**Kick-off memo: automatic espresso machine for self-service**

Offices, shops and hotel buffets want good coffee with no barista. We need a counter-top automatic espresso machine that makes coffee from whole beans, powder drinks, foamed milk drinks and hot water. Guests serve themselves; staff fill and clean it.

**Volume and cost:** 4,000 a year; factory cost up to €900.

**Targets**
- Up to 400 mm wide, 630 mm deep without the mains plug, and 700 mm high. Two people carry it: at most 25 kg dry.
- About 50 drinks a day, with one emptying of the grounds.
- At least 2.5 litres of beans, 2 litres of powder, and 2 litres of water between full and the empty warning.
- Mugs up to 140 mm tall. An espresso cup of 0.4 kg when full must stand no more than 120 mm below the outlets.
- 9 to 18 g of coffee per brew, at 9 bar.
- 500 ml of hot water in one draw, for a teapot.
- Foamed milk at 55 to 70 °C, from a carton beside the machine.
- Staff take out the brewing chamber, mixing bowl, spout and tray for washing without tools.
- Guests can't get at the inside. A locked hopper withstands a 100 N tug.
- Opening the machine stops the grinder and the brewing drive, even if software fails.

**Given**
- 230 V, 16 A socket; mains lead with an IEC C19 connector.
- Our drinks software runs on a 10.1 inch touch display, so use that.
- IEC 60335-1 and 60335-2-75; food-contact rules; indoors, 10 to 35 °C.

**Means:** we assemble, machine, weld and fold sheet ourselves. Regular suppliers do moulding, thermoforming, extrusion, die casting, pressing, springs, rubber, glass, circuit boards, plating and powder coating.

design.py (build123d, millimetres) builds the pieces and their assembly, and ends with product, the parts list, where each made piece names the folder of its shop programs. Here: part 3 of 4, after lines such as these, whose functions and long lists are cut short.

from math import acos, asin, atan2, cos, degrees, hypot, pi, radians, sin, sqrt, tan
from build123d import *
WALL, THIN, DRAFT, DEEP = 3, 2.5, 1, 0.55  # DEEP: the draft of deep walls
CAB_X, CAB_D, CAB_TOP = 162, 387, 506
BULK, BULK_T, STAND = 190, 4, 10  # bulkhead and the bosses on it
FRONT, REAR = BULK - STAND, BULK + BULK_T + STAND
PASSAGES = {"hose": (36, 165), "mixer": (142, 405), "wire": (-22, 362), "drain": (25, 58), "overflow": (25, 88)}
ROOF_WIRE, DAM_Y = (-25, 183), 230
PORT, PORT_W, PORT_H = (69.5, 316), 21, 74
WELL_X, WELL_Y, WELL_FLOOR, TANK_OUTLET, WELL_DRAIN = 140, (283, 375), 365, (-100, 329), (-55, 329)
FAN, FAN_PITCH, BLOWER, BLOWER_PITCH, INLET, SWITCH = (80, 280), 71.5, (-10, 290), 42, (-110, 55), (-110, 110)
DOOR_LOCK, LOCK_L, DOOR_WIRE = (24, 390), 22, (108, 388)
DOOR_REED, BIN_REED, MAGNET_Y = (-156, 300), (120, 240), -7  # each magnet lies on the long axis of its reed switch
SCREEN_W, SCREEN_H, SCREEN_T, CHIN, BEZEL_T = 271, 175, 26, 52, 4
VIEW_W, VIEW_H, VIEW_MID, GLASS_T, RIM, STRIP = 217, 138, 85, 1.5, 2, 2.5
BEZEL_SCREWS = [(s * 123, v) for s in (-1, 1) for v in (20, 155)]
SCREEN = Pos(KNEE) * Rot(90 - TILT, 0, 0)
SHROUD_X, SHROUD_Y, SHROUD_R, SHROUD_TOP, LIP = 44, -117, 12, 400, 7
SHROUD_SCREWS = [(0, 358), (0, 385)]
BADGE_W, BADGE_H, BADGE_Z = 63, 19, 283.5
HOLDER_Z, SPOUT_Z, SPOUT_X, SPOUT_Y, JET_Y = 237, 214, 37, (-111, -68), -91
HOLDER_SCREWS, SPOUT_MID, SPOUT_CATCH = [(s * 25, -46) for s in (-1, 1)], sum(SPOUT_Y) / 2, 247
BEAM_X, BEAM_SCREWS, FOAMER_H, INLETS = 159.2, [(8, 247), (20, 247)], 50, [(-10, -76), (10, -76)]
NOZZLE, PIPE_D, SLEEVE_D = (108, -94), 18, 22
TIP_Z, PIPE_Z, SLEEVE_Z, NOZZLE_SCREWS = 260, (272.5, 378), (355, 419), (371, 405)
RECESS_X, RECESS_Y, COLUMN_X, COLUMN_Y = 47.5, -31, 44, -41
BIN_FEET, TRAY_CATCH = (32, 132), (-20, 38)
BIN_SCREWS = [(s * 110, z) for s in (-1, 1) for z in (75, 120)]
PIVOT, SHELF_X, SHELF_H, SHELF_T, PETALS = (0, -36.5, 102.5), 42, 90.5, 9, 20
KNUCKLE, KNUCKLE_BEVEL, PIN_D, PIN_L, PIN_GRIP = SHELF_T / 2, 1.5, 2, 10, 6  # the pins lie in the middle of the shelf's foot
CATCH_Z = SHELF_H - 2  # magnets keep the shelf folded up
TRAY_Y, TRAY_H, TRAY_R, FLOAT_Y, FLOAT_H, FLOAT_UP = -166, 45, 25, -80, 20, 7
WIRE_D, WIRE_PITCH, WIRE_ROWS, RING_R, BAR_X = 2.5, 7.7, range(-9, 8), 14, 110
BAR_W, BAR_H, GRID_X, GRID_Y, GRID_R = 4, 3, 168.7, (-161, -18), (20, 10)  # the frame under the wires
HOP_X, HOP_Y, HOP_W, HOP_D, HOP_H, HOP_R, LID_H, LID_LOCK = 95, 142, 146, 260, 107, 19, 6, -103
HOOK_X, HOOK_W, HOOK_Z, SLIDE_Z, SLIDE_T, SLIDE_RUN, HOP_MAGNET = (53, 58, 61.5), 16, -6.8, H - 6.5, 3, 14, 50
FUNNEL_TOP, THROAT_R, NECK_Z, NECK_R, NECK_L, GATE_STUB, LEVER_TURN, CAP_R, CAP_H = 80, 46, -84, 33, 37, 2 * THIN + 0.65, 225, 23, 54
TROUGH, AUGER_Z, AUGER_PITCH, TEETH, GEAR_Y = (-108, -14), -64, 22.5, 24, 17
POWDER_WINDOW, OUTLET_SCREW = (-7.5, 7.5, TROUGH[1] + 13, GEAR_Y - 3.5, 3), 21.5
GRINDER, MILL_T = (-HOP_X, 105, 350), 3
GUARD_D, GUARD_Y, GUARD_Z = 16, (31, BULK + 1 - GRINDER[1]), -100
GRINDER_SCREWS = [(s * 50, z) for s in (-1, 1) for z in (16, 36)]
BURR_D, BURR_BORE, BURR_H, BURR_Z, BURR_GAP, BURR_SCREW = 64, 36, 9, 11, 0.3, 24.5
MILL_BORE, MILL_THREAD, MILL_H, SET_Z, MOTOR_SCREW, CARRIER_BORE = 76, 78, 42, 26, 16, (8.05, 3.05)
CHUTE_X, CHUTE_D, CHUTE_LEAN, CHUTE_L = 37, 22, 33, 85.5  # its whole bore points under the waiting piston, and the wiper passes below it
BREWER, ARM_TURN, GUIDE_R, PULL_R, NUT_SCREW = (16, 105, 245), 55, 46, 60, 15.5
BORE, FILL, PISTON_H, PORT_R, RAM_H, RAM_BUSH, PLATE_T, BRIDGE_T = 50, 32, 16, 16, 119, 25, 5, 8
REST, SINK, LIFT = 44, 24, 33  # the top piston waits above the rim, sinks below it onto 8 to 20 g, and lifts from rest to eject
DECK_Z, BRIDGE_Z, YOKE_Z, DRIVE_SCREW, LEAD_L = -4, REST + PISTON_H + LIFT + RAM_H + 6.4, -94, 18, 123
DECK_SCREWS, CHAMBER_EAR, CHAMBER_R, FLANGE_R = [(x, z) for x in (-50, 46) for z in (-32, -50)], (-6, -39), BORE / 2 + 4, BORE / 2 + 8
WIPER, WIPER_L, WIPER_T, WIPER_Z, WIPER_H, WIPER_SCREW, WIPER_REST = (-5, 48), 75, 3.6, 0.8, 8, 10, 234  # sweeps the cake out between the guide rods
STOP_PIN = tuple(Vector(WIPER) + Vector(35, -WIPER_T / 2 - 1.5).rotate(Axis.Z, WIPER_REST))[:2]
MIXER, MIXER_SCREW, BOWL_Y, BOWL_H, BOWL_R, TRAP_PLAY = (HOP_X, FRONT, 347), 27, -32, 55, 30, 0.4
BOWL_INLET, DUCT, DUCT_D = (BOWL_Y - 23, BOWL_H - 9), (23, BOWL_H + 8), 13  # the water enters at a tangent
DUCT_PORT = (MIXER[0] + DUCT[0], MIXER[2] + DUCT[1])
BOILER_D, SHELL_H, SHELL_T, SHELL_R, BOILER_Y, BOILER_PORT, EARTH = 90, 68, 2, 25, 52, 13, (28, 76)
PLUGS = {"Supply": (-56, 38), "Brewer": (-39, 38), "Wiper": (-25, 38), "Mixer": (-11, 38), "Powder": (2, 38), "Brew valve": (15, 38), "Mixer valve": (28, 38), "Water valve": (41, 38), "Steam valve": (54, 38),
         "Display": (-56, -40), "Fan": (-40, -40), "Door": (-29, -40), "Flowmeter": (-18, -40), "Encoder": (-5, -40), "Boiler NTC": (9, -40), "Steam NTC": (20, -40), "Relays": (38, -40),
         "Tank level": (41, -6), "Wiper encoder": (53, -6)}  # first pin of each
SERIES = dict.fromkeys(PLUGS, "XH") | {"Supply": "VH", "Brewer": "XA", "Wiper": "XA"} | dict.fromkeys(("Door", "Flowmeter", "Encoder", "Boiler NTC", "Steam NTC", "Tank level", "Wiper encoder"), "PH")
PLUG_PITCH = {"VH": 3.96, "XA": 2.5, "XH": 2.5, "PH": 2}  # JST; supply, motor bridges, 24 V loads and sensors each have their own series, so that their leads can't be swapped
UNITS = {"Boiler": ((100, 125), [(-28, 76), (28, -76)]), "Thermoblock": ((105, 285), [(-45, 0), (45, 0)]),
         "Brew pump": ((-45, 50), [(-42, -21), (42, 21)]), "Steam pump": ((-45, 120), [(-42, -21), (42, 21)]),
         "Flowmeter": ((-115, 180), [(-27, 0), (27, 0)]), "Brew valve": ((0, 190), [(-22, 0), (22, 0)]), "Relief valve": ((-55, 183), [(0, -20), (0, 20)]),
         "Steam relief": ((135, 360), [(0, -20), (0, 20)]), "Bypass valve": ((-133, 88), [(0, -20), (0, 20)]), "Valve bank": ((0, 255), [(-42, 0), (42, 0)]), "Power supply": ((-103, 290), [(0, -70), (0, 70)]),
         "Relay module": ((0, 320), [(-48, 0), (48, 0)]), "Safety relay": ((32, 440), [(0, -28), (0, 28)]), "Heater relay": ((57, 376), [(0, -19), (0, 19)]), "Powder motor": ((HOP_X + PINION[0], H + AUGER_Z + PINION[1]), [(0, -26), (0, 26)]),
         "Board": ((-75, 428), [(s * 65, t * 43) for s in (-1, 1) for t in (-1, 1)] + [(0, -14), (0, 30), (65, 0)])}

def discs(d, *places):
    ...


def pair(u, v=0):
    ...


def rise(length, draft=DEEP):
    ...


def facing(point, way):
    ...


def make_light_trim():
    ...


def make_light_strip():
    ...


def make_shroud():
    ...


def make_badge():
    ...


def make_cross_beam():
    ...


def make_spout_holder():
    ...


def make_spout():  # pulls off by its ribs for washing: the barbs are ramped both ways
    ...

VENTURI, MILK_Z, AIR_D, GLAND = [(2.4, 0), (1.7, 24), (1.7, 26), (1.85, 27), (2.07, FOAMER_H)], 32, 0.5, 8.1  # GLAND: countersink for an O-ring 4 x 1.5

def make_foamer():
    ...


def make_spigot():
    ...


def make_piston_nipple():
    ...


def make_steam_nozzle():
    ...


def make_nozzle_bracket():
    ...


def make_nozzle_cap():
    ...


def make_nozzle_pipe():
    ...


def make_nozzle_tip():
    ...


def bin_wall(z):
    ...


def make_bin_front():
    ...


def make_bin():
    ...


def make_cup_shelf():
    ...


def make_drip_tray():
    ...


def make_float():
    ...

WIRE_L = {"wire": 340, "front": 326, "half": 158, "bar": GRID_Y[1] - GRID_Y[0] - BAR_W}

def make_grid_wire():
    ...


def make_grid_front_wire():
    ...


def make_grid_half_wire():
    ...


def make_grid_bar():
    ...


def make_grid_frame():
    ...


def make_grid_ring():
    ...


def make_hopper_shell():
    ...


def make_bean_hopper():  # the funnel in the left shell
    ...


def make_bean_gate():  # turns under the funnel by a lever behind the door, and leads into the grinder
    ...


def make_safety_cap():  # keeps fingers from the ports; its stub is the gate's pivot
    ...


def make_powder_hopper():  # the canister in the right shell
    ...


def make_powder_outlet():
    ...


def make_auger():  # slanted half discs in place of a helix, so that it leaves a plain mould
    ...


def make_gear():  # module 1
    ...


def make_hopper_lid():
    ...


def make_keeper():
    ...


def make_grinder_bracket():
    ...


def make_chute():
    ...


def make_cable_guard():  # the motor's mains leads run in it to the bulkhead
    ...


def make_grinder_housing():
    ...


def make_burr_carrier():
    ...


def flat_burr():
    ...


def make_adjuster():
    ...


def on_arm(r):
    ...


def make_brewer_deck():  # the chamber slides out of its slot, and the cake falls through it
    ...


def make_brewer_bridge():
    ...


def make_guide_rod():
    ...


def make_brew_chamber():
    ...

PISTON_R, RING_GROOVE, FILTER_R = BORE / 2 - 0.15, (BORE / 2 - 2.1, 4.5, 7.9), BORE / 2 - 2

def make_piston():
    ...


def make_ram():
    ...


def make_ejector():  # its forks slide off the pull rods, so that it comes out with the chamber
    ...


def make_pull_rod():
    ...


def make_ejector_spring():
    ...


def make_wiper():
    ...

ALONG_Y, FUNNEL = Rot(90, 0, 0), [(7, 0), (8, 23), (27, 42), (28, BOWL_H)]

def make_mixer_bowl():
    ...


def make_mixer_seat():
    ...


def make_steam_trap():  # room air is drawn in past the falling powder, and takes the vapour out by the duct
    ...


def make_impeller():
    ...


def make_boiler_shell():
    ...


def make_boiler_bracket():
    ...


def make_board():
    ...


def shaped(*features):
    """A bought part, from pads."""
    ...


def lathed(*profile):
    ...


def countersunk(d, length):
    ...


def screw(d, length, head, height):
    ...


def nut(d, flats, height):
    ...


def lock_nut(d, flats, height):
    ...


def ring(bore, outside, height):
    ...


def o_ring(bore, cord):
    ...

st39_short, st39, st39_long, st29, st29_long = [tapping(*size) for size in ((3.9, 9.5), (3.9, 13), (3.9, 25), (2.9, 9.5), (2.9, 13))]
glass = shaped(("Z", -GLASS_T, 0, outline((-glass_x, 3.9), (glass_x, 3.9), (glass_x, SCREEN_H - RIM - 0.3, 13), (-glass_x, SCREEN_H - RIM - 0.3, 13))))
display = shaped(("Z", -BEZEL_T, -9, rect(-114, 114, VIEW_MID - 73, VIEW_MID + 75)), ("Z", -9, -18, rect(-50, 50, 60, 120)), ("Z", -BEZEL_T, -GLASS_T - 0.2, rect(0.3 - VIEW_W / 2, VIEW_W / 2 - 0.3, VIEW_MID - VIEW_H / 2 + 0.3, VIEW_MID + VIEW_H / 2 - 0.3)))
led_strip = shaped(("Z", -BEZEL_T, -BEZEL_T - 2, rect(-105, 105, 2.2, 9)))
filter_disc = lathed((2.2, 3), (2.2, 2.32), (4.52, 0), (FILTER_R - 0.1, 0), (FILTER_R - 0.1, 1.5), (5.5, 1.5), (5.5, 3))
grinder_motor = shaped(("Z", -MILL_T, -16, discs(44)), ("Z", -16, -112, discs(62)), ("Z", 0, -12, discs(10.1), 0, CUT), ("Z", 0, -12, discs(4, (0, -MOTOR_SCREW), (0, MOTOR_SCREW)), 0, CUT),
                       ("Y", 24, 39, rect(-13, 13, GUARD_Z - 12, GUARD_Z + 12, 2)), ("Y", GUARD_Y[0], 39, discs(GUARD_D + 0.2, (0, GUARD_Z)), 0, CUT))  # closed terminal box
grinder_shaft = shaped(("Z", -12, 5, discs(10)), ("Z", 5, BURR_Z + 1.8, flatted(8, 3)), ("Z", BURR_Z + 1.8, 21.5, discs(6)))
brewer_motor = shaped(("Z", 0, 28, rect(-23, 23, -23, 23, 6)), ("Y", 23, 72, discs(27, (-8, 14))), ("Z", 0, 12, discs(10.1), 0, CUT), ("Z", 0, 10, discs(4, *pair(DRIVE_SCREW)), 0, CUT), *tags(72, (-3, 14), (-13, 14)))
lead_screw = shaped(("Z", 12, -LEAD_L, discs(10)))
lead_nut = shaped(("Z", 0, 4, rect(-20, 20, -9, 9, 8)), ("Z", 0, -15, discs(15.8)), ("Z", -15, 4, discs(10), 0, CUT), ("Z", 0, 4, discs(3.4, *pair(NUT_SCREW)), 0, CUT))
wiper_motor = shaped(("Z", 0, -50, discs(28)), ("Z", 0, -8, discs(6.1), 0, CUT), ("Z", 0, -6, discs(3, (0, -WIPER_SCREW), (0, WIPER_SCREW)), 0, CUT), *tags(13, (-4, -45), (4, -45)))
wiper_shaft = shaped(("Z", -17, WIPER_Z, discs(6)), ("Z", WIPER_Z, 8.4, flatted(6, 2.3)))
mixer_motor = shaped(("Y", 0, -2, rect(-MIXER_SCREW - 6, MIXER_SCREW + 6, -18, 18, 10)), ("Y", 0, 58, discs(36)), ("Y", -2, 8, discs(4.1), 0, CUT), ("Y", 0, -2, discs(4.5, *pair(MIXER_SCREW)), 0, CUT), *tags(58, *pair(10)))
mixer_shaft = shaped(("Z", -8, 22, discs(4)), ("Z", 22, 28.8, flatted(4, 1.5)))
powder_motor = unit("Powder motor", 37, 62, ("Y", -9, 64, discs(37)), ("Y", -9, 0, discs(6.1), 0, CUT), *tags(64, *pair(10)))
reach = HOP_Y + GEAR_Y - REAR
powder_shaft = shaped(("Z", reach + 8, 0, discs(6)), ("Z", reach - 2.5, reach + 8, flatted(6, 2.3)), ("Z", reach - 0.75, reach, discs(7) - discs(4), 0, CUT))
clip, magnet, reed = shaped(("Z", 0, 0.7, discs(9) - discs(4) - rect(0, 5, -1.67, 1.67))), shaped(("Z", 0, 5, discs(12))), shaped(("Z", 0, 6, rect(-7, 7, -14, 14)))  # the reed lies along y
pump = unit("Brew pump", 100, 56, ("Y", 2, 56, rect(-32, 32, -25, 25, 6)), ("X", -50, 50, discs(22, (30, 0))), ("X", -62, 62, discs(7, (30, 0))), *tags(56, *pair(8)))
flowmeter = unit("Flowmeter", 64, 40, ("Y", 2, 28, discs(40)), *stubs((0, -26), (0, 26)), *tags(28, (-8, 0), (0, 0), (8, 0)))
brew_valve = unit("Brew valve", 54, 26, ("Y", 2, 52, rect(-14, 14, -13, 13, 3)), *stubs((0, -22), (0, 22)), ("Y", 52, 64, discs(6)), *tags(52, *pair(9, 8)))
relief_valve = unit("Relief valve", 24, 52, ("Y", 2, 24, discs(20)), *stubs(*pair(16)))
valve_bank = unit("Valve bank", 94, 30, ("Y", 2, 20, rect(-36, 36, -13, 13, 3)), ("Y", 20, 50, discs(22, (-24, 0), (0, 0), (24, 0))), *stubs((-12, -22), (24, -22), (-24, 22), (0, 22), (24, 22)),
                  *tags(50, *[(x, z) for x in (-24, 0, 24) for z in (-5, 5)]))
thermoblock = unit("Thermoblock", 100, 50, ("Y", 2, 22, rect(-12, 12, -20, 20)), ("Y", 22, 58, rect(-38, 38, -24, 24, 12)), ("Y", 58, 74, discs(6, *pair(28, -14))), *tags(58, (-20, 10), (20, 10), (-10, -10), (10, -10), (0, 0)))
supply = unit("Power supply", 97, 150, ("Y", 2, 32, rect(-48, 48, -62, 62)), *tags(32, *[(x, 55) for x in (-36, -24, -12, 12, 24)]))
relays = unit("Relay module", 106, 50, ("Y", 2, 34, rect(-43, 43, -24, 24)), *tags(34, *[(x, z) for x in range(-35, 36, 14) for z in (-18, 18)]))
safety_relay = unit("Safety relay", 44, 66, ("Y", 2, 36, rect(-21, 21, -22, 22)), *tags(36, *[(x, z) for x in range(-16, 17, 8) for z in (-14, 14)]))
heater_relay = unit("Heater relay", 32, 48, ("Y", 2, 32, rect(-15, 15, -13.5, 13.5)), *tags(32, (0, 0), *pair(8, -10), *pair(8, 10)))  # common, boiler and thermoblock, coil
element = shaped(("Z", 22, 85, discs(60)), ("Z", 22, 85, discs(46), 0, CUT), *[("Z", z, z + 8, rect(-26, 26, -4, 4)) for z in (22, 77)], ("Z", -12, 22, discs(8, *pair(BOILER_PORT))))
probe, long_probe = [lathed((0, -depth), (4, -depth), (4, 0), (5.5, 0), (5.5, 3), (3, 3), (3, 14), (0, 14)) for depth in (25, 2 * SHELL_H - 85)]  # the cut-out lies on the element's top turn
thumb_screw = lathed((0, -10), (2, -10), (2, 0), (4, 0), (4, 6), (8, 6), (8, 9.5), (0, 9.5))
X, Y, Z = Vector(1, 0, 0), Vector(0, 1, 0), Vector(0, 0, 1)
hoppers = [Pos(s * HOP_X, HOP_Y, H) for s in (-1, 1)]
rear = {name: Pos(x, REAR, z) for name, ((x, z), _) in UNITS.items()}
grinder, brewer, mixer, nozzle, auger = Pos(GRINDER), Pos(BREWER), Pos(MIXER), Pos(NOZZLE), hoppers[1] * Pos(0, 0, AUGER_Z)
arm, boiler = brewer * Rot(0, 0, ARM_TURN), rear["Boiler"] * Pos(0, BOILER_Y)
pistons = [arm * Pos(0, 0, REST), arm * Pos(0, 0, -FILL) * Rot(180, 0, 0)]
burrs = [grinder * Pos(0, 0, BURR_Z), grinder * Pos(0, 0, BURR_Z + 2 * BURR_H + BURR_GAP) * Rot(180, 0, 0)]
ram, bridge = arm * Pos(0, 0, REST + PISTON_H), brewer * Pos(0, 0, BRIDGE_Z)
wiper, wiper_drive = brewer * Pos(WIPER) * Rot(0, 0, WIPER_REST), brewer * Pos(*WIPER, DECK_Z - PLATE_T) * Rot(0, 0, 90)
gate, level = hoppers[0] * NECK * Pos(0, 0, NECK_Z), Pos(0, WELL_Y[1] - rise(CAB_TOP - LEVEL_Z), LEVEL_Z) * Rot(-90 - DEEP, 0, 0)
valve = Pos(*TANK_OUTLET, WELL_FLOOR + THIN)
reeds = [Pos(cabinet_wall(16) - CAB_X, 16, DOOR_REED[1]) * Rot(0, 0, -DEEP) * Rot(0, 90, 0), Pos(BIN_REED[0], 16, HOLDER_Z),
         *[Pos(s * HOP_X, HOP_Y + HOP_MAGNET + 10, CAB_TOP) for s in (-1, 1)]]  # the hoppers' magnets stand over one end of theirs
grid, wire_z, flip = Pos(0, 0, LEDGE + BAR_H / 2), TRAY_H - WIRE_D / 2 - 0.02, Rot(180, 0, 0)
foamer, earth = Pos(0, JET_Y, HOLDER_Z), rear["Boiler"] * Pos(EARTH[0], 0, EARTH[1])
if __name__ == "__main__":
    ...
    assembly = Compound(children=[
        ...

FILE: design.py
        *[SCREEN * Pos(*h, -SCREEN_T) * flip * st29 for h in BEZEL_SCREWS],  # Bezel screw
        SCREEN * glass,  # Touch panel-1
        SCREEN * display,  # Display-1
        SCREEN * led_strip,  # LED strip-1
        SCREEN * Pos(0, 1.2, -GLASS_T) * make_light_strip(),  # Light strip-1
        *[SCREEN * Location(Plane.YZ.offset(x)) * make_light_trim() for x in (0.3 - SCREEN_W / 2, SCREEN_W / 2 - 1.3)],  # Light trim
        Pos() * make_shroud(),  # Shroud-1
        *[facing((x, -56.5, z), -Y) * st39 for x, z in SHROUD_SCREWS],  # Shroud screw
        Pos(0, SHROUD_Y + 0.5, BADGE_Z) * ALONG_Y * make_badge(),  # Badge-1
        nozzle * make_nozzle_bracket(),  # Nozzle bracket-1
        *[facing((NOZZLE[0], -48, z), Y) * st29_long for z in NOZZLE_SCREWS],  # Nozzle screw
        nozzle * Pos(0, 0, SLEEVE_Z[1]) * make_nozzle_cap(),  # Nozzle cap-1
        nozzle * make_nozzle_pipe(),  # Nozzle pipe-1
        nozzle * Pos(0, 0, TIP_Z) * make_nozzle_tip(),  # Nozzle tip-1
        Pos() * make_cross_beam(),  # Cross beam-1
        *[facing((s * (BEAM_X - 2), y, z), -s * X) * st39 for s in (1, -1) for y, z in BEAM_SCREWS],  # Beam screw
        Pos() * make_spout_holder(),  # Spout holder-1
        *[facing((x, y, HOLDER_Z - 2), -Z) * st39 for x, y in HOLDER_SCREWS],  # Holder screw
        Pos() * make_spout(),  # Spout-1
        foamer * make_foamer(),  # Foamer-1
        foamer * Pos(0, 0, 3.55) * o_ring(7.5, 1.5),  # Foamer ring-1
        foamer * Pos(0, 0, FOAMER_H) * make_steam_nozzle(),  # Steam nozzle-1
        foamer * Pos(0, 0, FOAMER_H - 0.6) * o_ring(4, 1.5),  # Nipple ring-1
        Pos() * make_bin(),  # Bin-1
        Pos() * make_bin_front(),  # Bin front-1
        *[facing((x, bin_wall(z) + THIN + 0.03, z), Y) * st39 for x, z in BIN_SCREWS],  # Bin screw
        Pos(PIVOT) * make_cup_shelf(),  # Cup shelf-1
        *[facing((s * (SHELF_X - PIN_GRIP), *PIVOT[1:]), s * X) * shaped(("Z", 0, PIN_L, discs(PIN_D))) for s in (1, -1)],  # Shelf pin
        Pos(PIVOT) * Pos(0, KNUCKLE - 1.5, CATCH_Z) * Box(12, 3, 2),  # Shelf magnet-1
        facing((0, RECESS_Y + THIN, PIVOT[2] + CATCH_Z), Y) * magnet,  # Catch magnet-1
        facing((BIN_REED[0], MAGNET_Y, BIN_REED[1]), Y) * magnet,  # Bin magnet-1
        Pos() * make_drip_tray(),  # Drip tray-1
        facing((TRAY_CATCH[0], BULK - 3 - THIN - rise(TRAY_H - TRAY_CATCH[1], DRAFT), TRAY_CATCH[1]), (0, -1, rise(1, DRAFT))) * magnet,  # Tray magnet-1
        facing((TRAY_CATCH[0], BULK + 2.2, TRAY_CATCH[1]), -Y) * magnet,  # Tray magnet-2

        Pos(0, FLOAT_Y, THIN + FLOAT_UP) * make_float(),  # Float-1
        grid * make_grid_frame(),  # Grid frame-1
        grid * Pos(0, FLOAT_Y) * make_grid_ring(),  # Grid ring-1

        *[grid * Pos(s * BAR_X, sum(GRID_Y) / 2) * Rot(0, 0, 90) * make_grid_bar() for s in (-1, 1)],  # Grid bar
        *[Pos(0, FLOAT_Y + k * WIRE_PITCH, wire_z) * make_grid_wire() for k in WIRE_ROWS if k],  # Grid wire
        Pos(0, FLOAT_Y + (WIRE_ROWS[0] - 1) * WIRE_PITCH, wire_z) * make_grid_front_wire(),  # Grid front wire-1
        *[Pos(s * (WIRE_L["wire"] - WIRE_L["half"]) / 2, FLOAT_Y, wire_z) * make_grid_half_wire() for s in (-1, 1)],  # Grid half wire
        *[h * make_hopper_shell() for h in hoppers],  # Hopper shell
        *[h * Pos(0, HOP_MAGNET, THIN) * magnet for h in hoppers],  # Hopper magnet
        hoppers[0] * make_bean_hopper(),  # Bean hopper-1
        gate * Pos(0, 0, THIN) * make_safety_cap(),  # Safety cap-1
        gate * make_bean_gate(),  # Bean gate-1
        gate * Pos(0, 0, THIN - GATE_STUB) * ring(6.4, 12, GATE_STUB - 2 * THIN),  # Gate spring-1
        gate * Pos(0, 0, THIN - GATE_STUB - 1) * ring(3.2, 12, 1),  # Gate washer-1
        gate * Pos(0, 0, THIN - GATE_STUB - 1) * flip * st29_long,  # Gate screw-1
        hoppers[1] * make_powder_hopper(),  # Powder hopper-1
        auger * make_auger(),  # Auger-1
        auger * make_powder_outlet(),  # Powder outlet-1
        auger * facing((OUTLET_SCREW, TROUGH[1] + 4, 0), Y) * st29,  # Outlet screw-1
        auger * Pos(0, GEAR_Y + 8) * Rot(-90, 0, 0) * clip,  # Gear clip-1
        rear["Powder motor"] * Pos(0, reach - 0.7) * Rot(-90, 0, 180) * clip,  # Gear clip-2
        auger * Pos(0, GEAR_Y) * Rot(-90, 0, -90) * make_gear(),  # Gear-1
        rear["Powder motor"] * Pos(0, reach) * Rot(-90, 0, 180 / TEETH) * make_gear(),  # Gear-2
        rear["Powder motor"] * powder_motor,  # Powder motor-1
        rear["Powder motor"] * Rot(-90, 0, 180 / TEETH) * powder_shaft,  # Powder shaft-1
        *[h * Pos(0, 0, HOP_H) * make_hopper_lid() for h in hoppers],  # Hopper lid
        *[h * Pos(0, THIN - HOP_D / 2, HOP_H) * Rot(DRAFT, 0, 0) * Pos(0, 0, LID_H - LOCK_L - 1.3) * make_keeper() for h in hoppers],  # Keeper
        grinder * make_grinder_bracket(),  # Grinder bracket-1
        *[grinder * facing((x, FRONT - GRINDER[1] - MILL_T, z), -Y) * st39 for x, z in GRINDER_SCREWS],  # Grinder screw
        grinder * Pos(CHUTE_X, 0, -MILL_T) * Rot(0, -CHUTE_LEAN, 0) * make_chute(),  # Chute-1
        grinder * make_grinder_housing(),  # Grinder housing-1
        grinder * grinder_motor,  # Grinder motor-1
        grinder * grinder_shaft,  # Grinder shaft-1
        grinder * Pos(0, 0, GUARD_Z) * make_cable_guard(),  # Cable guard-1
        *[grinder * Pos(0, s * MOTOR_SCREW, 3.96) * countersunk(4, 12) for s in (-1, 1)],  # Motor screw
        grinder * make_burr_carrier(),  # Burr carrier-1
        grinder * Pos(0, 0, BURR_Z + 2) * lock_nut(6, 10, 7),  # Carrier nut-1
        *[place * flat_burr() for place in burrs],  # Burr
        *[place * Pos(x, y, 2.5) * screw(3, 8, 5.5, 3) for place in burrs for x, y in pair(BURR_SCREW)],  # Burr screw
        burrs[1] * flip * make_adjuster(),  # Adjuster-1
        grinder * facing((0, -MILL_BORE / 2 - 5.95, SET_Z), -Y) * shaped(("Z", 0, -6, discs(4))),  # Set screw-1
        brewer * make_brewer_deck(),  # Brewer deck-1
        *[brewer * facing((x, FRONT - BREWER[1] - PLATE_T, z), -Y) * st39 for x, z in DECK_SCREWS],  # Deck screw
        brewer * make_brew_chamber(),  # Brew chamber-1
        brewer * Pos(CHAMBER_EAR) * thumb_screw,  # Chamber screw-1
        brewer * Pos(*STOP_PIN, DECK_Z - PLATE_T) * shaped(("Z", 0, 16, discs(3))),  # Stop pin-1
        *[brewer * Pos(x, y, DECK_Z) * make_guide_rod() for x, y in on_arm(GUIDE_R)],  # Guide rod
        *[place * Pos(x, y) * turn * screw(6, 20, 10, 6) for place, turn in ((brewer * Pos(0, 0, DECK_Z - PLATE_T), flip), (bridge * Pos(0, 0, BRIDGE_T), Pos())) for x, y in on_arm(GUIDE_R)],  # Rod screw
        bridge * make_brewer_bridge(),  # Brewer bridge-1
        bridge * Pos(0, 0, BRIDGE_T) * brewer_motor,  # Brewer motor-1
        bridge * Pos(0, 0, BRIDGE_T) * lead_screw,  # Lead screw-1
        *[bridge * Pos(x, y, 0.04) * flip * countersunk(4, 16) for x, y in pair(DRIVE_SCREW)],  # Drive screw
        ram * make_ram(),  # Ram-1
        ram * Pos(0, 0, RAM_H) * lead_nut,  # Lead nut-1
        *[ram * Pos(x, y, RAM_H + 4) * st29 for x, y in pair(NUT_SCREW)],  # Nut screw
        *[place * make_piston() for place in pistons],  # Piston
        *[place * Pos(0, 0, sum(RING_GROOVE[1:]) / 2) * o_ring(45, 2.5) for place in pistons],  # Piston ring
        *[place * filter_disc for place in pistons],  # Filter disc
        *[place * Pos(0, 0, 3.6) * o_ring(4, 1.5) for place in pistons],  # Hub ring
        *[place * Pos(0, 0, 0.04) * flip * countersunk(4, 25) for place in pistons],  # Piston screw
        *[place * Pos(0, -PORT_R, PISTON_H) * make_piston_nipple() for place in pistons],  # Piston nipple
        *[place * Pos(0, -PORT_R, PISTON_H - 0.6) * o_ring(4, 1.5) for place in pistons],  # Nipple ring
        arm * Pos(0, 0, YOKE_Z) * make_ejector(),  # Ejector-1
        *[ram * Pos(x, y, RAM_H + LIFT - FILL) * make_pull_rod() for x, y in pair(PULL_R)],  # Pull rod
        *[arm * Pos(x, y, YOKE_Z) * lock_nut(4, 7, 5) for x, y in pair(PULL_R)],  # Rod nut
        *[arm * Pos(x, y, YOKE_Z - 4.2) * flip * lock_nut(4, 7, 5) for x, y in pair(PULL_R)],  # Yoke nut
        *[arm * Pos(x, y, YOKE_Z + 5) * make_ejector_spring() for x, y in pair(PULL_R)],  # Ejector spring
        wiper_drive * wiper_motor,  # Wiper motor-1
        *[wiper_drive * Pos(0, s * WIPER_SCREW, PLATE_T - 0.04) * countersunk(3, 10) for s in (-1, 1)],  # Wiper screw
        wiper * wiper_shaft,  # Wiper shaft-1
        wiper * make_wiper(),  # Wiper-1
        mixer * mixer_motor,  # Mixer motor-1
        mixer * ALONG_Y * mixer_shaft,  # Mixer shaft-1
        mixer * make_mixer_seat(),  # Mixer seat-1
        *[mixer * facing((x, -5, z), -Y) * st39 for x, z in pair(MIXER_SCREW)],  # Mixer screw
        mixer * ALONG_Y * Pos(0, 0, 12.95) * o_ring(33.5, 2.65),  # Bowl ring-1
        mixer * ALONG_Y * Pos(0, 0, 7) * lathed((2.4, 0), (5.55, 0), (5.55, 6), (1.75, 6), (1.75, 5), (2.4, 4)),  # Shaft ring-1
        mixer * ALONG_Y * Pos(0, 0, 22) * make_impeller(),  # Impeller-1
        mixer * make_mixer_bowl(),  # Mixer bowl-1
        mixer * make_steam_trap(),  # Steam trap-1
        rear["Boiler"] * Rot(-90, 0, 0) * make_boiler_bracket(),  # Boiler bracket-1
        *[boiler * turn * make_boiler_shell() for turn in (Pos(), flip)],  # Boiler shell
        *[boiler * turn * Pos(0, 0, SHELL_H) * make_spigot() for turn in (Pos(), flip)],  # Spigot
        boiler * Pos(0, 0, -SHELL_H) * element,  # Heating element-1
        boiler * Pos(-BOILER_PORT, 0, SHELL_H) * probe,  # Boiler sensor-1
        boiler * Pos(BOILER_PORT, 0, SHELL_H) * long_probe,  # Boiler cut-out-1
        *[rear[name] * facing((x, 1.5 if name == "Boiler" else 2, z), Y) * st39 for name in list(UNITS)[:-1] for x, z in UNITS[name][1]],  # Unit screw
        earth * ALONG_Y * screw(4, 10, 8, 3.1),  # Earth screw-1
        earth * Pos(0, 1.5) * Rot(-90, 0, 0) * ring(4.3, 8, 0.5),  # Earth washer-1
        earth * Pos(0, 2) * Rot(-90, 0, 0) * nut(4, 7, 3.2),  # Earth nut-1
        reeds[0] * reed,  # Door switch-1
        reeds[1] * reed,  # Bin switch-1
        *[place * reed for place in reeds[2:]],  # Hopper switch
        facing((DOOR_REED[0], MAGNET_Y, DOOR_REED[1]), Y) * magnet,  # Door magnet-1
        rear["Thermoblock"] * thermoblock,  # Thermoblock-1
        rear["Brew pump"] * pump,  # Brew pump-1
        rear["Steam pump"] * pump,  # Steam pump-1
        rear["Flowmeter"] * flowmeter,  # Flowmeter-1
        rear["Brew valve"] * brew_valve,  # Brew valve-1
        *[rear[name] * relief_valve for name in ("Relief valve", "Steam relief")],  # Relief valve
        rear["Bypass valve"] * relief_valve,  # Bypass valve-1
        rear["Valve bank"] * valve_bank,  # Valve bank-1
        rear["Power supply"] * supply,  # Power supply-1
        rear["Relay module"] * relays,  # Relay module-1
        rear["Safety relay"] * safety_relay,  # Safety relay-1
        rear["Heater relay"] * heater_relay,  # Heater relay-1
        rear["Board"] * Rot(-90, 0, 0) * make_board(),  # Board-1
        *[rear["Board"] * facing((x, 1.6, z), Y) * st29 for x, z in UNITS["Board"][1]],  # Board screw
    ])

    def thread(male, d, pitch, z0, z1, *places):
        return [{"male": male, "d": d, "pitch": pitch, "from": [x, y, z0], "to": [x, y, z1]} for x, y in places or [(0, 0)]]

    def copies(name, last, first=1):
        return [f"{name}-{k}" for k in range(first, last + 1)]

    def put(what, way, travel=500):
        return {"put": [w if w[0] == "@" or w[-1].isdigit() else w + "-1" for w in ([what] if isinstance(what, str) else what)], "from": way, "travel": travel}

    def led(what, *path):
        return {"put": put(what, Z)["put"], "path": path}

    def group(name, first, *steps):
        return {"group": name, "steps": [{"put": put(first, Z)["put"]}, *steps]}

    def spot(place, *point):
        return (place * Pos(point)).position

    def hinge(name, at, axis, on="frame", **more):
        return {"name": name, "type": "hinge", "on": on, "moves": name, "at": at, "axis": axis, **more}

    def slide(name, at, axis, span, on="frame", **more):
        return {**hinge(name, at, axis, on), "type": "slide", "range": span, **more}

    BLACK, GREY, PALE, STEEL = "black plastic", "#8d9196 plastic", "#d5d7da plastic", "stainless steel"
    made = {
        ("PC-ABS V0", BLACK): ["Cabinet"],
        ("ABS V0", PALE): ["Right panel", "Left panel", "Back panel", "Top cover", "Tank flap", "Door", "Screen back"],
        ("ABS", PALE): ["Bin front", "Shroud"],
        ("copolyester", PALE): ["Spout holder"],
        ("TPE", "#d5d7da rubber"): ["Port cover"],
        ("silicone", "#8d9196 rubber"): ["Nozzle tip"],
        ("silicone", "white rubber"): ["Tank valve"],
        ("PA6-GF30", "white plastic"): ["Auger"],
        ("ABS", GREY): ["Drip tray", "Nozzle bracket", "Nozzle cap"],
        ("copolyester", GREY): ["Cup shelf", "Tank well"],
        ("ABS V0", BLACK): ["Bezel"],
        ("PP", GREY): ["Bin", "Spout", "Bean gate"],
        ("PP", "white plastic"): ["Mixer bowl", "Mixer seat", "Steam trap", "Powder outlet"],
        ("PP", "red plastic"): ["Float"],
        ("copolyester", "#b4b8bd plastic"): ["Hopper shell", "Bean hopper", "Safety cap", "Powder hopper", "Hopper lid", "Keeper"],
        ("PVC", BLACK): ["Cable guard"],
        ("copolyester", "clear"): ["Tank"],
        ("acrylic", "light blue plastic"): ["Light trim", "Light strip"],
        ("acetal (POM)", "white plastic"): ["Gear", "Wiper", "Tank pin"],
        ("PPSU", "amber plastic"): ["Foamer", "Piston", "Impeller"],
        ("PPS-GF40", BLACK): ["Brew chamber", "Ram", "Ejector"],
        ("galvanised steel DX51D", "zinc steel"): ["Door back", "Door latch"],
        ("stainless steel 304", STEEL): ["Lid latch", "Hopper lock", "Tank handle", "Badge", "Cross beam", "Nozzle pipe", "Grid frame", "Grid ring", "Grid bar", "Grid wire", "Grid front wire", "Grid half wire", "Grinder bracket", "Chute", "Brewer deck",
                                         "Brewer bridge", "Guide rod", "Pull rod", "Ejector spring", "Tank spring", "Spigot", "Piston nipple", "Steam nozzle", "Boiler shell", "Boiler bracket"],
        ("aluminium A380", "aluminium"): ["Grinder housing", "Burr carrier"],
        ("aluminium 6061-T6", "aluminium"): ["Adjuster"],
        ("FR4", "green plastic"): ["Board"]}
    standard = {  # machine screws have a locking patch
        "TAPPING 3.9x13": [n + " screw" for n in ("Panel", "Cover", "Back", "Mount", "Shroud", "Beam", "Holder", "Bin", "Grinder", "Deck", "Mixer", "Unit")],
        "TAPPING 2.9x9.5": ["Nut screw", "Board screw", "Bezel screw", "Outlet screw"], "TAPPING 3.9x9.5": ["Hinge screw"], "TAPPING 3.9x25": ["Door screw"], "TAPPING 2.9x13": ["Nozzle screw", "Gate screw"],
        "ISO10642 M4x12": ["Motor screw"], "ISO10642 M4x16": ["Drive screw"], "ISO10642 M3x10": ["Wiper screw"], "ISO4762 M3x8": ["Burr screw"], "ISO4762 M6x20": ["Rod screw"],
        "ISO7045 M4x6": ["Latch screw"], "ISO4026 M4x6": ["Set screw"], "ISO4035 M16x1": ["Lock nut"], "ISO7040 M6": ["Carrier nut"], "ISO10511 M4": ["Rod nut", "Yoke nut", "Fan nut"], "ISO4032 M4": ["Earth nut"], "DIN6799 4": ["Gear clip"],
        "ORING 45x2.5": ["Piston ring"], "ORING 33.5x2.65": ["Bowl ring"], "ORING 7.5x1.5": ["Foamer ring"], "ORING 4x1.5": ["Hub ring", "Nipple ring"], "FOOT 25x10": ["Foot"],
        "ISO7045 M4x10": ["Earth screw"], "ISO7045 M4x35": ["Fan screw"], "MAGNET 12x5": [n + " magnet" for n in ("Door", "Bin", "Hopper", "Catch", "Tray")]}
    bought = [  # what it is, finish, material, grams of each piece
        ("stainless cranked butt hinge 38", STEEL, STEEL, {"Hinge": 16, "Hinge leaf": 16}),
        ("cam lock M16 x 22 with key detents", "chrome", "zinc", {"Lock": 22, "Lock plug": 18}),

        ("two-pole snap-in rocker switch 230 V 16 A", BLACK, "PA6", {"Mains switch": 14}),
        ("capacitive touch panel 10.1 inch, chemically toughened glass, on foam tape", "clear", "toughened glass", {"Touch panel": 165}),
        ("display 10.1 inch with controller 24 V 8 W", "#28507a plastic", "ABS", {"Display": 330}),
        ("blue LED strip 24 V 2 W", "white plastic", "FR4", {"LED strip": 6}),
        ("reed switch 24 V 10 W", BLACK, "ABS", {"Door switch": 4, "Bin switch": 4, "Hopper switch": 4}),
        ("force-guided safety relay, coil 24 V 0.5 W with diode, four poles 230 V 6 A, on its base", BLACK, "PBT-GF30", {"Safety relay": 70}),
        ("changeover relay 230 V 16 A, coil 24 V 1 W with diode, on its flange", BLACK, "PBT-GF30", {"Heater relay": 35}),

        ("capacitive level sensor 5 V", BLACK, "ABS", {"Level sensor": 8}),
        ("flat espresso burr 64 x 36 x 9, hardened and ground", "steel", "tool steel O1", {"Burr": 125}),
        ("knurled thumb screw DIN 464 M4 x 10", STEEL, STEEL, {"Chamber screw": 8}),
        ("grooved pin ISO 8741 3 x 16", STEEL, STEEL, {"Stop pin": 0.9}),
        ("block magnet 12 x 3 x 2", "nickel", "neodymium", {"Shelf magnet": 0.5}),
        ("grooved pin ISO 8741 2 x 10", STEEL, STEEL, {"Shelf pin": 0.25}),
        ("self-sealing countersunk screw M4 x 25", STEEL, STEEL, {"Piston screw": 2.8}),
        ("lip seal for shafts 4 x 11 x 6", "black rubber", "rubber FKM", {"Shaft ring": 1}),
        ("light wave spring 12 x 6.4, free height 1.5, 15 N/mm", STEEL, "stainless spring steel 301", {"Gate spring": 0.2}),
        ("wide washer 3.2 x 12 x 1", STEEL, STEEL, {"Gate washer": 0.8}),
        ("toothed lock washer DIN 6798 M4", STEEL, STEEL, {"Earth washer": 0.2}),
        ("open grommet for a 24 hole", "black rubber", "rubber EPDM", {"Grommet": 2}),
        ("safety relief valve 12 bar", "brass", "brass CW617N", {"Relief valve": 60}),
        ("bypass relief valve 9 bar", "brass", "brass CW617N", {"Bypass valve": 60}),
        ("extraction blower 52 x 25, 24 V 2 W", BLACK, "PBT-GF30", {"Blower": 40}),
        ("fan 80 x 25, 24 V 2 W", BLACK, "PBT-GF30", {"Fan": 80}),
        ("IEC C20 inlet 230 V 16 A with fuse and EMC filter", BLACK, "PA6", {"Mains inlet": 90}),
        ("grinder motor 230 V 150 W 1400 rpm with thermal cut-out and closed terminal box", "steel", "steel", {"Grinder motor": 1400, "Grinder shaft": 20}),
        ("worm gear motor 24 V 40 W with lead screw Tr10x2, thrust bearing 3 kN and encoder", "steel", "steel", {"Brewer motor": 380, "Lead screw": 65}),
        ("flange nut Tr10x2", "brass", "phosphor bronze", {"Lead nut": 30}),
        ("gear motor 24 V 2 W 30 rpm with shaft seal and encoder", "steel", "steel", {"Wiper motor": 100, "Wiper shaft": 6}),
        ("whipper motor 24 V 20 W 12000 rpm, suppressed", "steel", "steel", {"Mixer motor": 210, "Mixer shaft": 4}),
        ("gear motor 24 V 6 W 90 rpm", "steel", "steel", {"Powder motor": 220, "Powder shaft": 8}),
        ("filter disc 46 x 1.5 with hub", STEEL, STEEL, {"Filter disc": 12}),
        ("heating element 230 V 2700 W", STEEL, STEEL, {"Heating element": 230}),
        ("NTC probe 50 k in a weld-in pocket", STEEL, STEEL, {"Boiler sensor": 10}),
        ("thermostat 120 C with thermal fuse 230 V 16 A in a weld-in pocket", STEEL, STEEL, {"Boiler cut-out": 14}),
        ("thermoblock 230 V 1400 W with NTC, thermostat and thermal fuse, on its insulating foot", "aluminium", "aluminium", {"Thermoblock": 430}),
        ("solenoid pump 230 V 48 W 15 bar on rubber mounts", "red plastic", "PA6", {"Brew pump": 480, "Steam pump": 480}),
        ("turbine flowmeter 5 V", "white plastic", "acetal (POM)", {"Flowmeter": 30}),
        ("3/2 solenoid valve 24 V 8 W 15 bar", BLACK, "PPS-GF40", {"Brew valve": 130}),
        ("bank of three 2/2 solenoid valves 24 V 6 W 15 bar", BLACK, "PPS-GF40", {"Valve bank": 260}),
        ("enclosed power supply 230 V to 24 V 150 W", "aluminium", "aluminium", {"Power supply": 340}),
        ("five-way solid-state relay module on its heat sink, 24 V, 230 V 16 A", BLACK, "PBT-GF30", {"Relay module": 190})]
    threads = {"Lock": thread(True, 16, 1, -LOCK_L, 0), "Lock plug": thread(False, 4, 0.7, -LOCK_L - 2.5, 6 - LOCK_L),
               "Grinder motor": thread(False, 4, 0.7, -MILL_T, -12, (0, -MOTOR_SCREW), (0, MOTOR_SCREW)), "Grinder shaft": thread(True, 6, 1, BURR_Z + 1.8, 21.5),
               "Brewer motor": thread(False, 4, 0.7, 0, 10, *pair(DRIVE_SCREW)), "Wiper motor": thread(False, 3, 0.5, 0, -6, (0, -WIPER_SCREW), (0, WIPER_SCREW)),
               "Lead screw": thread(True, 10, 2, 0, -LEAD_L), "Lead nut": thread(False, 10, 2, -15, 4), "Piston screw": thread(True, 4, 0.7, -2.5, -25), "Chamber screw": thread(True, 4, 0.7, 0, -10),
               "Piston nipple": thread(True, 5, 0.8, -2, -12), "Steam nozzle": thread(True, 5, 0.8, -2, -12), "Foamer": thread(False, 5, 0.8, FOAMER_H, FOAMER_H - 13.5),
               "Piston": thread(False, 5, 0.8, PISTON_H, 3, (0, -PORT_R)),
               "Grinder housing": thread(False, MILL_THREAD, 1, 33, MILL_H), "Adjuster": thread(True, MILL_THREAD, 1, 5, 14)}
    pieces = {n: {"folder": n.lower().replace(" ", "_"), "material": m, "finish": f} for (m, f), names in made.items() for n in names}
    others = {"ORING": "silicone", "FOOT": "rubber", "MAGNET": "neodymium"}
    pieces |= {n: {"bought": b, "material": others.get(b.split()[0], STEEL)} for b, names in standard.items() for n in names}
    pieces |= {n: {"bought": b, "finish": f, "material": m, "grams": g} for b, f, m, names in bought for n, g in names.items()}
    for n, t in threads.items():
        pieces[n]["threads"] = t

    wires = copies("Grid wire", len(WIRE_ROWS) - 1) + ["Grid front wire-1"] + copies("Grid half wire", 2)
    joins = {"weld": [("Grid frame", w) for w in wires + copies("Grid bar", 2)] + [(r, w) for r in copies("Grid bar", 2) for w in wires[:-2:4]]  # resistance welds
             + [("Grid ring", w) for w in wires[-2:] + copies("Grid wire", 1 - WIRE_ROWS[0], -WIRE_ROWS[0])]
             + [("Chute", "Grinder bracket"), ("Boiler shell-1", "Boiler shell-2"), ("Boiler bracket", "Boiler shell-1"), ("Boiler bracket", "Boiler shell-2"), ("Spigot-1", "Boiler shell-1"), ("Spigot-2", "Boiler shell-2"),
                ("Heating element", "Boiler shell-2"), ("Boiler sensor", "Boiler shell-1"), ("Boiler cut-out", "Boiler shell-1")],  # TIG
             "glue": [(f, "Cabinet") for f in copies("Foot", 4)] + [(n, "Bezel") for n in ("Touch panel", "Display", "LED strip", "Light strip")] + [(t, "Screen back") for t in copies("Light trim", 2)]  # on elastic tape
             + [("Badge", "Shroud"), ("Nozzle pipe", "Nozzle bracket"), ("Nozzle cap", "Nozzle bracket"), ("Keeper-1", "Hopper shell-1"), ("Keeper-2", "Hopper shell-2"),
                ("Bean hopper", "Hopper shell-1"), ("Powder hopper", "Hopper shell-2"), ("Safety cap", "Bean hopper"), ("Tank handle", "Tank"), ("Level sensor", "Tank well"),
                ("Door switch", "Cabinet"), ("Bin switch", "Cross beam"), ("Hopper switch-1", "Cabinet"), ("Hopper switch-2", "Cabinet"), ("Tray magnet-1", "Drip tray"), ("Tray magnet-2", "Cabinet"),
                ("Door magnet", "Door"), ("Bin magnet", "Bin front"), ("Catch magnet", "Bin front"), ("Shelf magnet", "Cup shelf"), ("Hopper magnet-1", "Hopper shell-1"), ("Hopper magnet-2", "Hopper shell-2")],
             "press": [("Tank valve", "Tank"), ("Nozzle tip", "Nozzle pipe"), ("Shelf pin-1", "Cup shelf"), ("Shelf pin-2", "Cup shelf"), ("Shaft ring", "Mixer seat"), ("Stop pin", "Brewer deck"),
                       ("Wiper", "Wiper shaft"), ("Impeller", "Mixer shaft"),  # push fits: a flat drives them; its weight keeps the wiper on, the bowl's post the impeller
                       ("Foamer ring", "Spout holder"), ("Foamer ring", "Foamer"), ("Bowl ring", "Mixer seat"), ("Bowl ring", "Mixer bowl")],  # squeezed O-rings: foamer and bowl pull off for washing
             "snap": [("Port cover", "Right panel"), ("Mains inlet", "Back panel"), ("Mains switch", "Back panel"), ("Spout", "Spout holder"), ("Mixer bowl", "Mixer seat")],
             "rests": [("Hopper shell-2", "Top cover"), ("Steam trap", "Mixer bowl"), ("Grid frame", "Drip tray"), ("Bin", "Drip tray")]}  # bin and grid ride with the tray, and lift off it once it is out

    def named(*names):
        return put([n for some in names for n in ([some] if isinstance(some, str) else some)], Z)["put"]

    def piston_set(k):
        return named(f"Piston-{k}", f"Piston ring-{k}", f"Filter disc-{k}", f"Hub ring-{k}", f"Piston screw-{k}", f"Piston nipple-{k}", f"Nipple ring-{k + 1}")

    def lock_steps(k, way):
        return [put([f"Lock-{k}", f"Lock plug-{k}"], way, 60), put(f"Lock nut-{k}", -way, 60)]

    def piston_group(k, way):
        return group(f"piston {k}", f"Piston-{k}", put(f"Piston ring-{k}", -way, 30), put(f"Hub ring-{k}", -way, 30), put(f"Nipple ring-{k + 1}", way, 30), put(f"Piston nipple-{k}", way, 30))

    def end(place, point, way, body="frame"):
        """A terminal or hose stub, and the way that leads off it."""
        return [body, spot(place, *point), way]

    def tag(name, x, y, z):
        return end(rear[name], (x, y, z), Y)

    def pin(name, k=0):
        return tag("Board", PLUGS[name][0] + PLUG_PITCH[SERIES[name]] * k, 1.6, -PLUGS[name][1])

    def contact(k, s):
        return end(reeds[k], (7 * s, 10, 3), s * Plane(reeds[k]).x_dir)

    def stub(name, x, z):
        return tag(name, x, 74 if name == "Thermoblock" else 40, z)

    def via(x, y, z, way, body="frame"):
        return [body, (x, y, z), way]

    def passage(name, way=-1, dx=0, dz=0):
        x, z = PASSAGES[name]
        return [via(x + dx, BULK + 2 - way * k, z + dz, way * Y) for k in (12, -12)]

    def to_door(x):
        """A loop hangs by the wall, and pays out as the door opens."""
        return [via(x, 135, 412, -Y), via(x, 114, 380, -Z), via(x, 94, 320, -Y), via(x, 74, 360, Z), via(DOOR_WIRE[0], 30, DOOR_WIRE[1], -Y), via(DOOR_WIRE[0], -8, DOOR_WIRE[1], -Y, "door")]

    def cable(d, finish, first, *more):
        return {"d": d, "finish": finish, "through": [first, *more[:-1], [*more[-1][:2], -more[-1][2]]]}

    def hose(*points, d=8):
        return cable(d, "white silicone", *points)

    def lead(colour, *points):
        return cable(3 if colour in ("brown", "blue", "green") else 2, colour + " silicone", *points)

    mains = [end(Pos(INLET[0], CAB_D + WALL, INLET[1]), (x, -53, z), -Y) for x, z in ((-9, 4), (9, 4), (0, -6))]
    poles = [[end(Pos(SWITCH[0], CAB_D + WALL, SWITCH[1]), (x, -31, z), -Y) for z in (-5.5, 5.5)] for x in (-5, 5)]
    relay, stud = [tag("Relay module", x, 42, -18) for x in range(-35, 36, 14)], end(earth, (0, 10, 0), Y)
    supply_tags = [tag("Power supply", x, 40, 55) for x in (-36, -24, -12, 12, 24)]
    heater = [end(boiler, (x, 0, -SHELL_H - 12), -Z) for x in (-BOILER_PORT, BOILER_PORT)]
    sensor, cut_out = [[end(boiler, (x, y, SHELL_H + 14), Z) for y in (-1.5, 1.5)] for x in (-BOILER_PORT, BOILER_PORT)]
    pumps = {n: [tag(n, x, 64, 0) for x in (8, -8)] for n in ("Brew pump", "Steam pump")}
    coil, *breaks = [[tag("Safety relay", x, 44, z) for z in (-14, 14)] for x in (0, -16, -8, 8, 16)]  # grinder live and neutral, brewer, and the board's input
    guard_z = GRINDER[2] + GUARD_Z
    mill = [[via(x - 44, 215, 358, -Y), via(x - 58, 199, 345, -Z - X), via(x - HOP_X, 199, guard_z + 10, -Z), via(x - HOP_X, BULK + 2, guard_z, -Y), end(grinder, (x, GUARD_Y[0], GUARD_Z), Y)] for x in (-3.2, 0, 3.2)]
    feed, outlet = [{n: end(rear[n], (62 * s, 30, 0), s * X) for n in pumps} for s in (-1, 1)]
    to_brewer = [[*passage("wire", -1, 3 * s, 5), via(-20 + 3 * s, 172, 440, Z), end(bridge, (5 * s - 8, 80, BRIDGE_T + 14), -Z)] for s in (1, -1)]
    to_wiper = [[via(-30, 285, 300, -Z), via(30, 250, 176, -Y), *passage("hose", -1, dx, dz), via(0, 168, 176, -X), via(-28, 160, 190, Z - Y)] for dx, dz in ((-2, 9), (0, 9.5), (-6, 6))]
    roof = [[via(ROOF_WIRE[0] + 1.2 * s, ROOF_WIRE[1], 470, Z), via(ROOF_WIRE[0] + 1.2 * s, ROOF_WIRE[1], CAB_TOP + 2, Z), via(ROOF_WIRE[0] + 8 * s, ROOF_WIRE[1] + 3, CAB_TOP + 6, s * X)] for s in (-1, 1)]
    cables = [
        # Water: tank, flowmeter, pumps, heaters, valves, brewer, mixer, nozzle and foamer. Hoses that share a stub part at a tee, and each end under pressure has an ear clip
        hose(end(Pos(), (*TANK_OUTLET, WELL_FLOOR - 30), -Z), via(-110, 305, 240, -Y - 2 * Z), stub("Flowmeter", 0, 26)),
        *[hose(stub("Flowmeter", 0, -26), via(-128, 275, 135, -Z), via(-135, 250, UNITS[n][0][1] + 2, -Y), feed[n]) for n in pumps],
        hose(outlet["Brew pump"], via(70, 250, 25, X), end(boiler, (0, 0, -SHELL_H - 16), -Z)),
        hose(outlet["Brew pump"], via(35, 275, 62, Y), via(-80, 295, 88, -X), stub("Bypass valve", 16, 0)),  # above 9 bar the water goes back to the pump, and is not counted twice
        hose(stub("Bypass valve", -16, 0), via(-147, 272, 66, -Z), via(-135, 245, 48, -Y), feed["Brew pump"]),
        *[hose(end(boiler, (0, 0, SHELL_H + 16), Z), via(70, 268, 236, -X), via(x + 25, 275, z, -X), stub(n, x, dz)) for n, x, dz, z in (("Brew valve", 0, 22, 214), ("Valve bank", -12, -22, 228))],
        hose(stub("Brew valve", 0, -22), via(17, 264, 165, X), via(32, 240, 161, -Y), *passage("hose", dx=-4, dz=-4), via(0, 160, 160, -X - Y), via(0, 130, 158, -Y),
             end(pistons[1], (0, -PORT_R, PISTON_H + 16), -Z, "ejector")),  # it parts at a push-fit coupling when the chamber is taken out
        hose(tag("Brew valve", 0, 64, 0), via(35, 285, 130, -Z), *passage("drain", dx=-5, dz=-3), end(Pos(), (20, 174, TRAY_H), Z)),
        hose(outlet["Brew pump"], via(35, 275, 110, Z), via(-15, 280, 170, Z - X), stub("Relief valve", 16, 0)),
        hose(stub("Relief valve", -16, 0), via(-70, 285, 140, -Z), via(15, 275, 75, X - Y), *passage("drain", dx=5, dz=-3), end(Pos(), (30, 174, TRAY_H), Z)),
        hose(stub("Thermoblock", 28, -14), via(140, 302, 300, Z), via(148, 272, 352, Z - Y), stub("Steam relief", 16, 0)),
        hose(stub("Steam relief", -16, 0), via(110, 275, 345, Y - Z), via(45, 310, 250, -Z), via(35, 290, 100, -Z), *passage("drain", dz=6), end(Pos(), (40, 174, TRAY_H), Z)),
        hose(end(Pos(), (*WELL_DRAIN, WELL_FLOOR - 30), -Z), via(-45, 320, 170, -Z), via(25, 260, 92, -Y), passage("overflow")[0], via(24, 184, 85, -Y - Z), end(Pos(), (5, 176, TRAY_H), Z), d=12),
        hose(end(pistons[0], (0, -PORT_R, PISTON_H + 16), Z, "ram"), via(35, 66, 362, -Y), via(-10, -20, 295, -Y), end(Pos(), (*INLETS[0], HOLDER_Z + THIN + 13), Z)),
        hose(stub("Valve bank", -24, 22), via(0, 285, 285, X), via(80, 288, 320, X), via(138, 268, 375, Z - Y), via(144, 230, 399, -Y), *passage("mixer", dx=1, dz=-6), via(150, 150, 396, -Y), end(mixer, (32, *BOWL_INLET), X)),
        hose(end(mixer, (0, BOWL_Y, -34), -Z), via(92, 110, 294, -Y), via(10, -20, 278, -Y), end(Pos(), (*INLETS[1], HOLDER_Z + THIN + 13), Z), d=12),
        hose(end(Pos(), (DUCT_PORT[0], REAR + 4, DUCT_PORT[1]), Y), via(116, 264, 380, -Z), via(75, 300, 325, -X), via(15, 312, 292, -X), end(Pos(BLOWER[0], CAB_D, BLOWER[1]), (0, -40, 0), -Y), d=20),  # vapour
        hose(stub("Valve bank", 0, 22), via(25, 280, 285, X), via(90, 285, 330, X), via(132, 272, 385, Z), via(149, 235, 408, -Y), *passage("mixer", dx=7, dz=3), *to_door(149),
             via(NOZZLE[0], NOZZLE[1] + 10, DOOR_WIRE[1], -Y, "door"), via(*NOZZLE, PIPE_Z[1] - 5, -Z, "door"), end(nozzle, (0, 0, PIPE_Z[0] + 10), Z, "door")),
        hose(outlet["Steam pump"], via(42, 270, 170, Z), via(60, 305, 245, Z), stub("Thermoblock", -28, -14)),
        hose(stub("Thermoblock", 28, -14), via(110, 310, 245, -X), via(50, 285, 233, -X), stub("Valve bank", 24, -22)),
        hose(stub("Valve bank", 24, 22), via(40, 275, 245, -Z), via(41, 235, 169, -Y), *passage("hose", dx=5, dz=2), via(85, 176, 170, X), via(135, 140, 210, Z - Y), via(120, 45, 295, -X - Y), via(25, 12, 305, -X - Y),
             via(0, -40, 314, -Y), end(foamer, (0, 0, FOAMER_H + 16), Z)),
        hose(end(foamer, (16, 0, MILK_Z), X), via(28, -60, 272, Y), via(30, 10, 285, Y), end(Pos(), (CAB_X, *PORT), -X)),  # with the port cover off, it runs on to the milk
        # Mains: inlet, switch, supply and relays, then each load and back. Leads that share a terminal meet in a splice, and all blades are sleeved
        *[lead(colour, mains[k], poles[k][0]) for k, colour in enumerate(("brown", "blue"))],
        *[lead("brown", poles[0][1], last) for last in (supply_tags[0], relay[0])],
        lead("brown", relay[1], tag("Heater relay", 0, 40, 0)), lead("brown", tag("Heater relay", -8, 40, -10), via(56, 270, 330, -Z), via(60, 290, 250, X - Z), cut_out[0]), lead("brown", cut_out[1], via(135, 310, 180, -Z), via(125, 300, 45, -Z), heater[1]), lead("brown", tag("Heater relay", 8, 40, -10), via(72, 266, 325, -Z), tag("Thermoblock", -20, 66, 10)),
        *[lead("brown", r, via(-30, 285, 230, -Z), p[0]) for r, p in zip(relay[3:], pumps.values())], lead("brown", relay[5], via(25, 262, 380, Z), breaks[0][0]),
        *[lead(colour, pole[1], via(-10, 265, 400, -Z), *path) for colour, pole, path in zip(("brown", "blue"), breaks, mill[::2])],
        *[lead("blue", poles[1][1], *last) for last in ([supply_tags[1]], [via(60, 300, 30, X - Y), heater[0]], [tag("Thermoblock", 20, 66, 10)], *[[p[1]] for p in pumps.values()], [via(10, 290, 330, Z), via(20, 268, 400, Z), breaks[1][0]])],
        lead("green", mains[2], via(120, 315, 210, Z), stud), *[lead("green", stud, via(135, 275, 215, Z), *last) for last in ([tag("Thermoblock", 0, 66, 0)], [via(0, 280, 330, -X), supply_tags[2]], [via(0, 270, 355, -X), *mill[1]])],
        # 24 V and signals
        lead("black", supply_tags[3], pin("Supply")), lead("red", supply_tags[4], pin("Supply", 1)),
        *[lead("white", pin("Relays", k), via(-30 + 3 * k, 245, 420, -Z), tag("Relay module", 14 * k - 35, 42, 18)) for k in range(6) if k != 2],  # one way feeds both heaters, so the second is spare
        *[lead("white", pin("Relays", k), via(5, 252 + 2 * k, 390, X), tag("Heater relay", 8 * k - 8, 40, 10)) for k in (0, 2)],  # its pin drives the heater relay's coil
        *[lead("yellow", pin("Flowmeter", k), via(-100 + 3 * k, 265, 340, -Z), tag("Flowmeter", 8 * k - 8, 36, 0)) for k in range(3)],

        *[lead(colour, pin(name, k), *path) for k, (s, colour) in enumerate(((-1, "red"), (1, "black"))) for name, *path in (
            ("Brewer", *(to_brewer[0] if s > 0 else [via(-30, 255, 405, X), breaks[2][0]])),
            ("Wiper", *to_wiper[k], end(wiper_drive, (4 * s, 21, -45), -X)),
            ("Mixer", via(30, 260, 372, X), end(mixer, (10 * s, 66, 0), Y)), ("Powder", via(40, 265, 420, X), end(rear["Powder motor"], (10 * s, 72, 0), -Z)),
            ("Brew valve", via(-45, 275, 320, -Z), tag("Brew valve", 9 * s, 60, 8)),
            *[(n + " valve", via(x, 275, 330, -Z), tag("Valve bank", x, 58, 5 * s)) for n, x in (("Mixer", -24), ("Water", 0), ("Steam", 24))],
            *[("Fan", via(-60, 272, 345, -Z), via(x - half, 350, 335, X + Y), end(Pos(x, CAB_D, z), (12 - half, 3 * s - 12, half), Z)) for (x, z), half in ((FAN, 40), (BLOWER, 26))],
            ("Door", via(-20, 240, 460, X), breaks[3][k]),
            ("Boiler NTC", via(60, 275, 330, -Z), sensor[k]), ("Steam NTC", via(70, 278, 330, -Z), tag("Thermoblock", 10 * s, 66, -10)))],
        lead("red", breaks[2][1], via(10, 262, 400, -Z), *to_brewer[1]),
        # The switches of both hoppers, door and bin lie in series with the safety relay's coil
        lead("white", supply_tags[4], via(-40, 255, 360, X), *passage("wire", -1, -8, -2), *roof[0], contact(2, 1)),
        lead("white", contact(2, -1), via(-110, 218, 509, Y), via(-95, 224, 509, X), via(95, 224, 509, X), via(110, 218, 509, -Y), contact(3, 1)),
        lead("white", contact(3, -1), *[[body, at, -way] for body, at, way in roof[1][::-1]], via(-60, 180, 445, -X), via(-150, 160, 440, -Y), via(-153, 45, 420, -Z), contact(0, -1)),
        lead("white", contact(0, 1), via(-135, 24, 241, X), contact(1, -1)),
        lead("white", contact(1, 1), via(150, 50, 262, Y), via(150, 165, 300, Y), via(120, 184, 305, -X), via(10, 180, 335, Z - X), *passage("wire", 1, 8, -2), via(10, 258, 400, Z), coil[0]),

        lead("black", coil[1], via(-10, 270, 400, -Z), supply_tags[3]),
        cable(4, "grey plastic", pin("Tank level", 1), via(-20, 265, 400, -Z), via(0, 285, 345, Y), via(0, 355, 345, Y), end(level, (0, 14, 4), -Z)),
        cable(4, "grey plastic", pin("Wiper encoder", 1), *to_wiper[2], end(wiper_drive, (0, 14, -36), -X)),
        cable(4, "grey plastic", pin("Encoder", 1), via(-50, 240, 400, -Z), *passage("wire", -1, 0, 8), via(-12, 176, 440, Z), end(bridge, (-8, 72, BRIDGE_T + 5), -Z)),
        cable(5, "grey plastic", pin("Display", 1), via(0, 250, 400, X), via(130, 230, 400, X - Y), *passage("mixer", dx=-4, dz=5), *to_door(140), via(0, -30, 457, -Y, "door"), end(SCREEN, (0, 91, -18), Y, "door")),

        *[lead(colour, end(SCREEN, (x, 60, -14), -Z, "door"), end(SCREEN, (x, 7, -BEZEL_T - 2), Y + Z, "door")) for x, colour in ((-3, "red"), (3, "black"))]]

    shut = -180 * (REST + SINK)
    flows = [{"of": "water", "bar": 9, "bore": 2.5, "in": spot(boiler, 0, 0, -SHELL_H - 6), "out": spot(boiler, 0, 0, SHELL_H + 6)},
             {"of": "water", "bar": 9, "in": spot(pistons[1], 0, -PORT_R, PISTON_H + 6), "out": spot(pistons[0], 0, -PORT_R, PISTON_H + 6), "open": {"lead screw": shut}},
             {"of": "water", "bore": 3, "in": spot(mixer, 28, *BOWL_INLET), "out": spot(mixer, 0, BOWL_Y, -26)},
             {"of": "water", "bore": 3, "in": (*INLETS[0], HOLDER_Z + 8), "out": (-10, JET_Y, SPOUT_Z + 1)},
             {"of": "water", "in": spot(valve, 0, 0, 12), "out": spot(valve, 0, 0, -26)}]
    normal, heels = Plane(SCREEN).z_dir, [spot(h, 0, HOP_D / 2, HOP_H) for h in hoppers]
    order = [
        group("boiler", "Boiler shell-2", put("Heating element", Z), put("Spigot-2", -Z), put("Boiler shell-1", Z), put(["Spigot-1", "Boiler sensor", "Boiler cut-out"], Z), put("Boiler bracket", -Y),
              put("Earth screw", -Y), put("Earth washer", Y), put("Earth nut", Y)),
        group("grid", "Grid frame", put(copies("Grid bar", 2), Z), put(wires, Z), put("Grid ring", -Z)),
        group("adjuster", "Adjuster", put("Burr-2", -Z), put(copies("Burr screw", 4, 3), -Z)),
        group("grinder", "Grinder bracket", put("Chute", -Z), put("Grinder housing", Z), put(["Grinder motor", "Grinder shaft"], -Z), put(copies("Motor screw", 2), Z), put("Burr carrier", Z), put("Carrier nut", Z),
              put("Burr-1", Z), put(copies("Burr screw", 2), Z), put("@adjuster", Z), put("Set screw", -Y), put("Cable guard", Y)),
        piston_group(1, Z), piston_group(2, -Z),
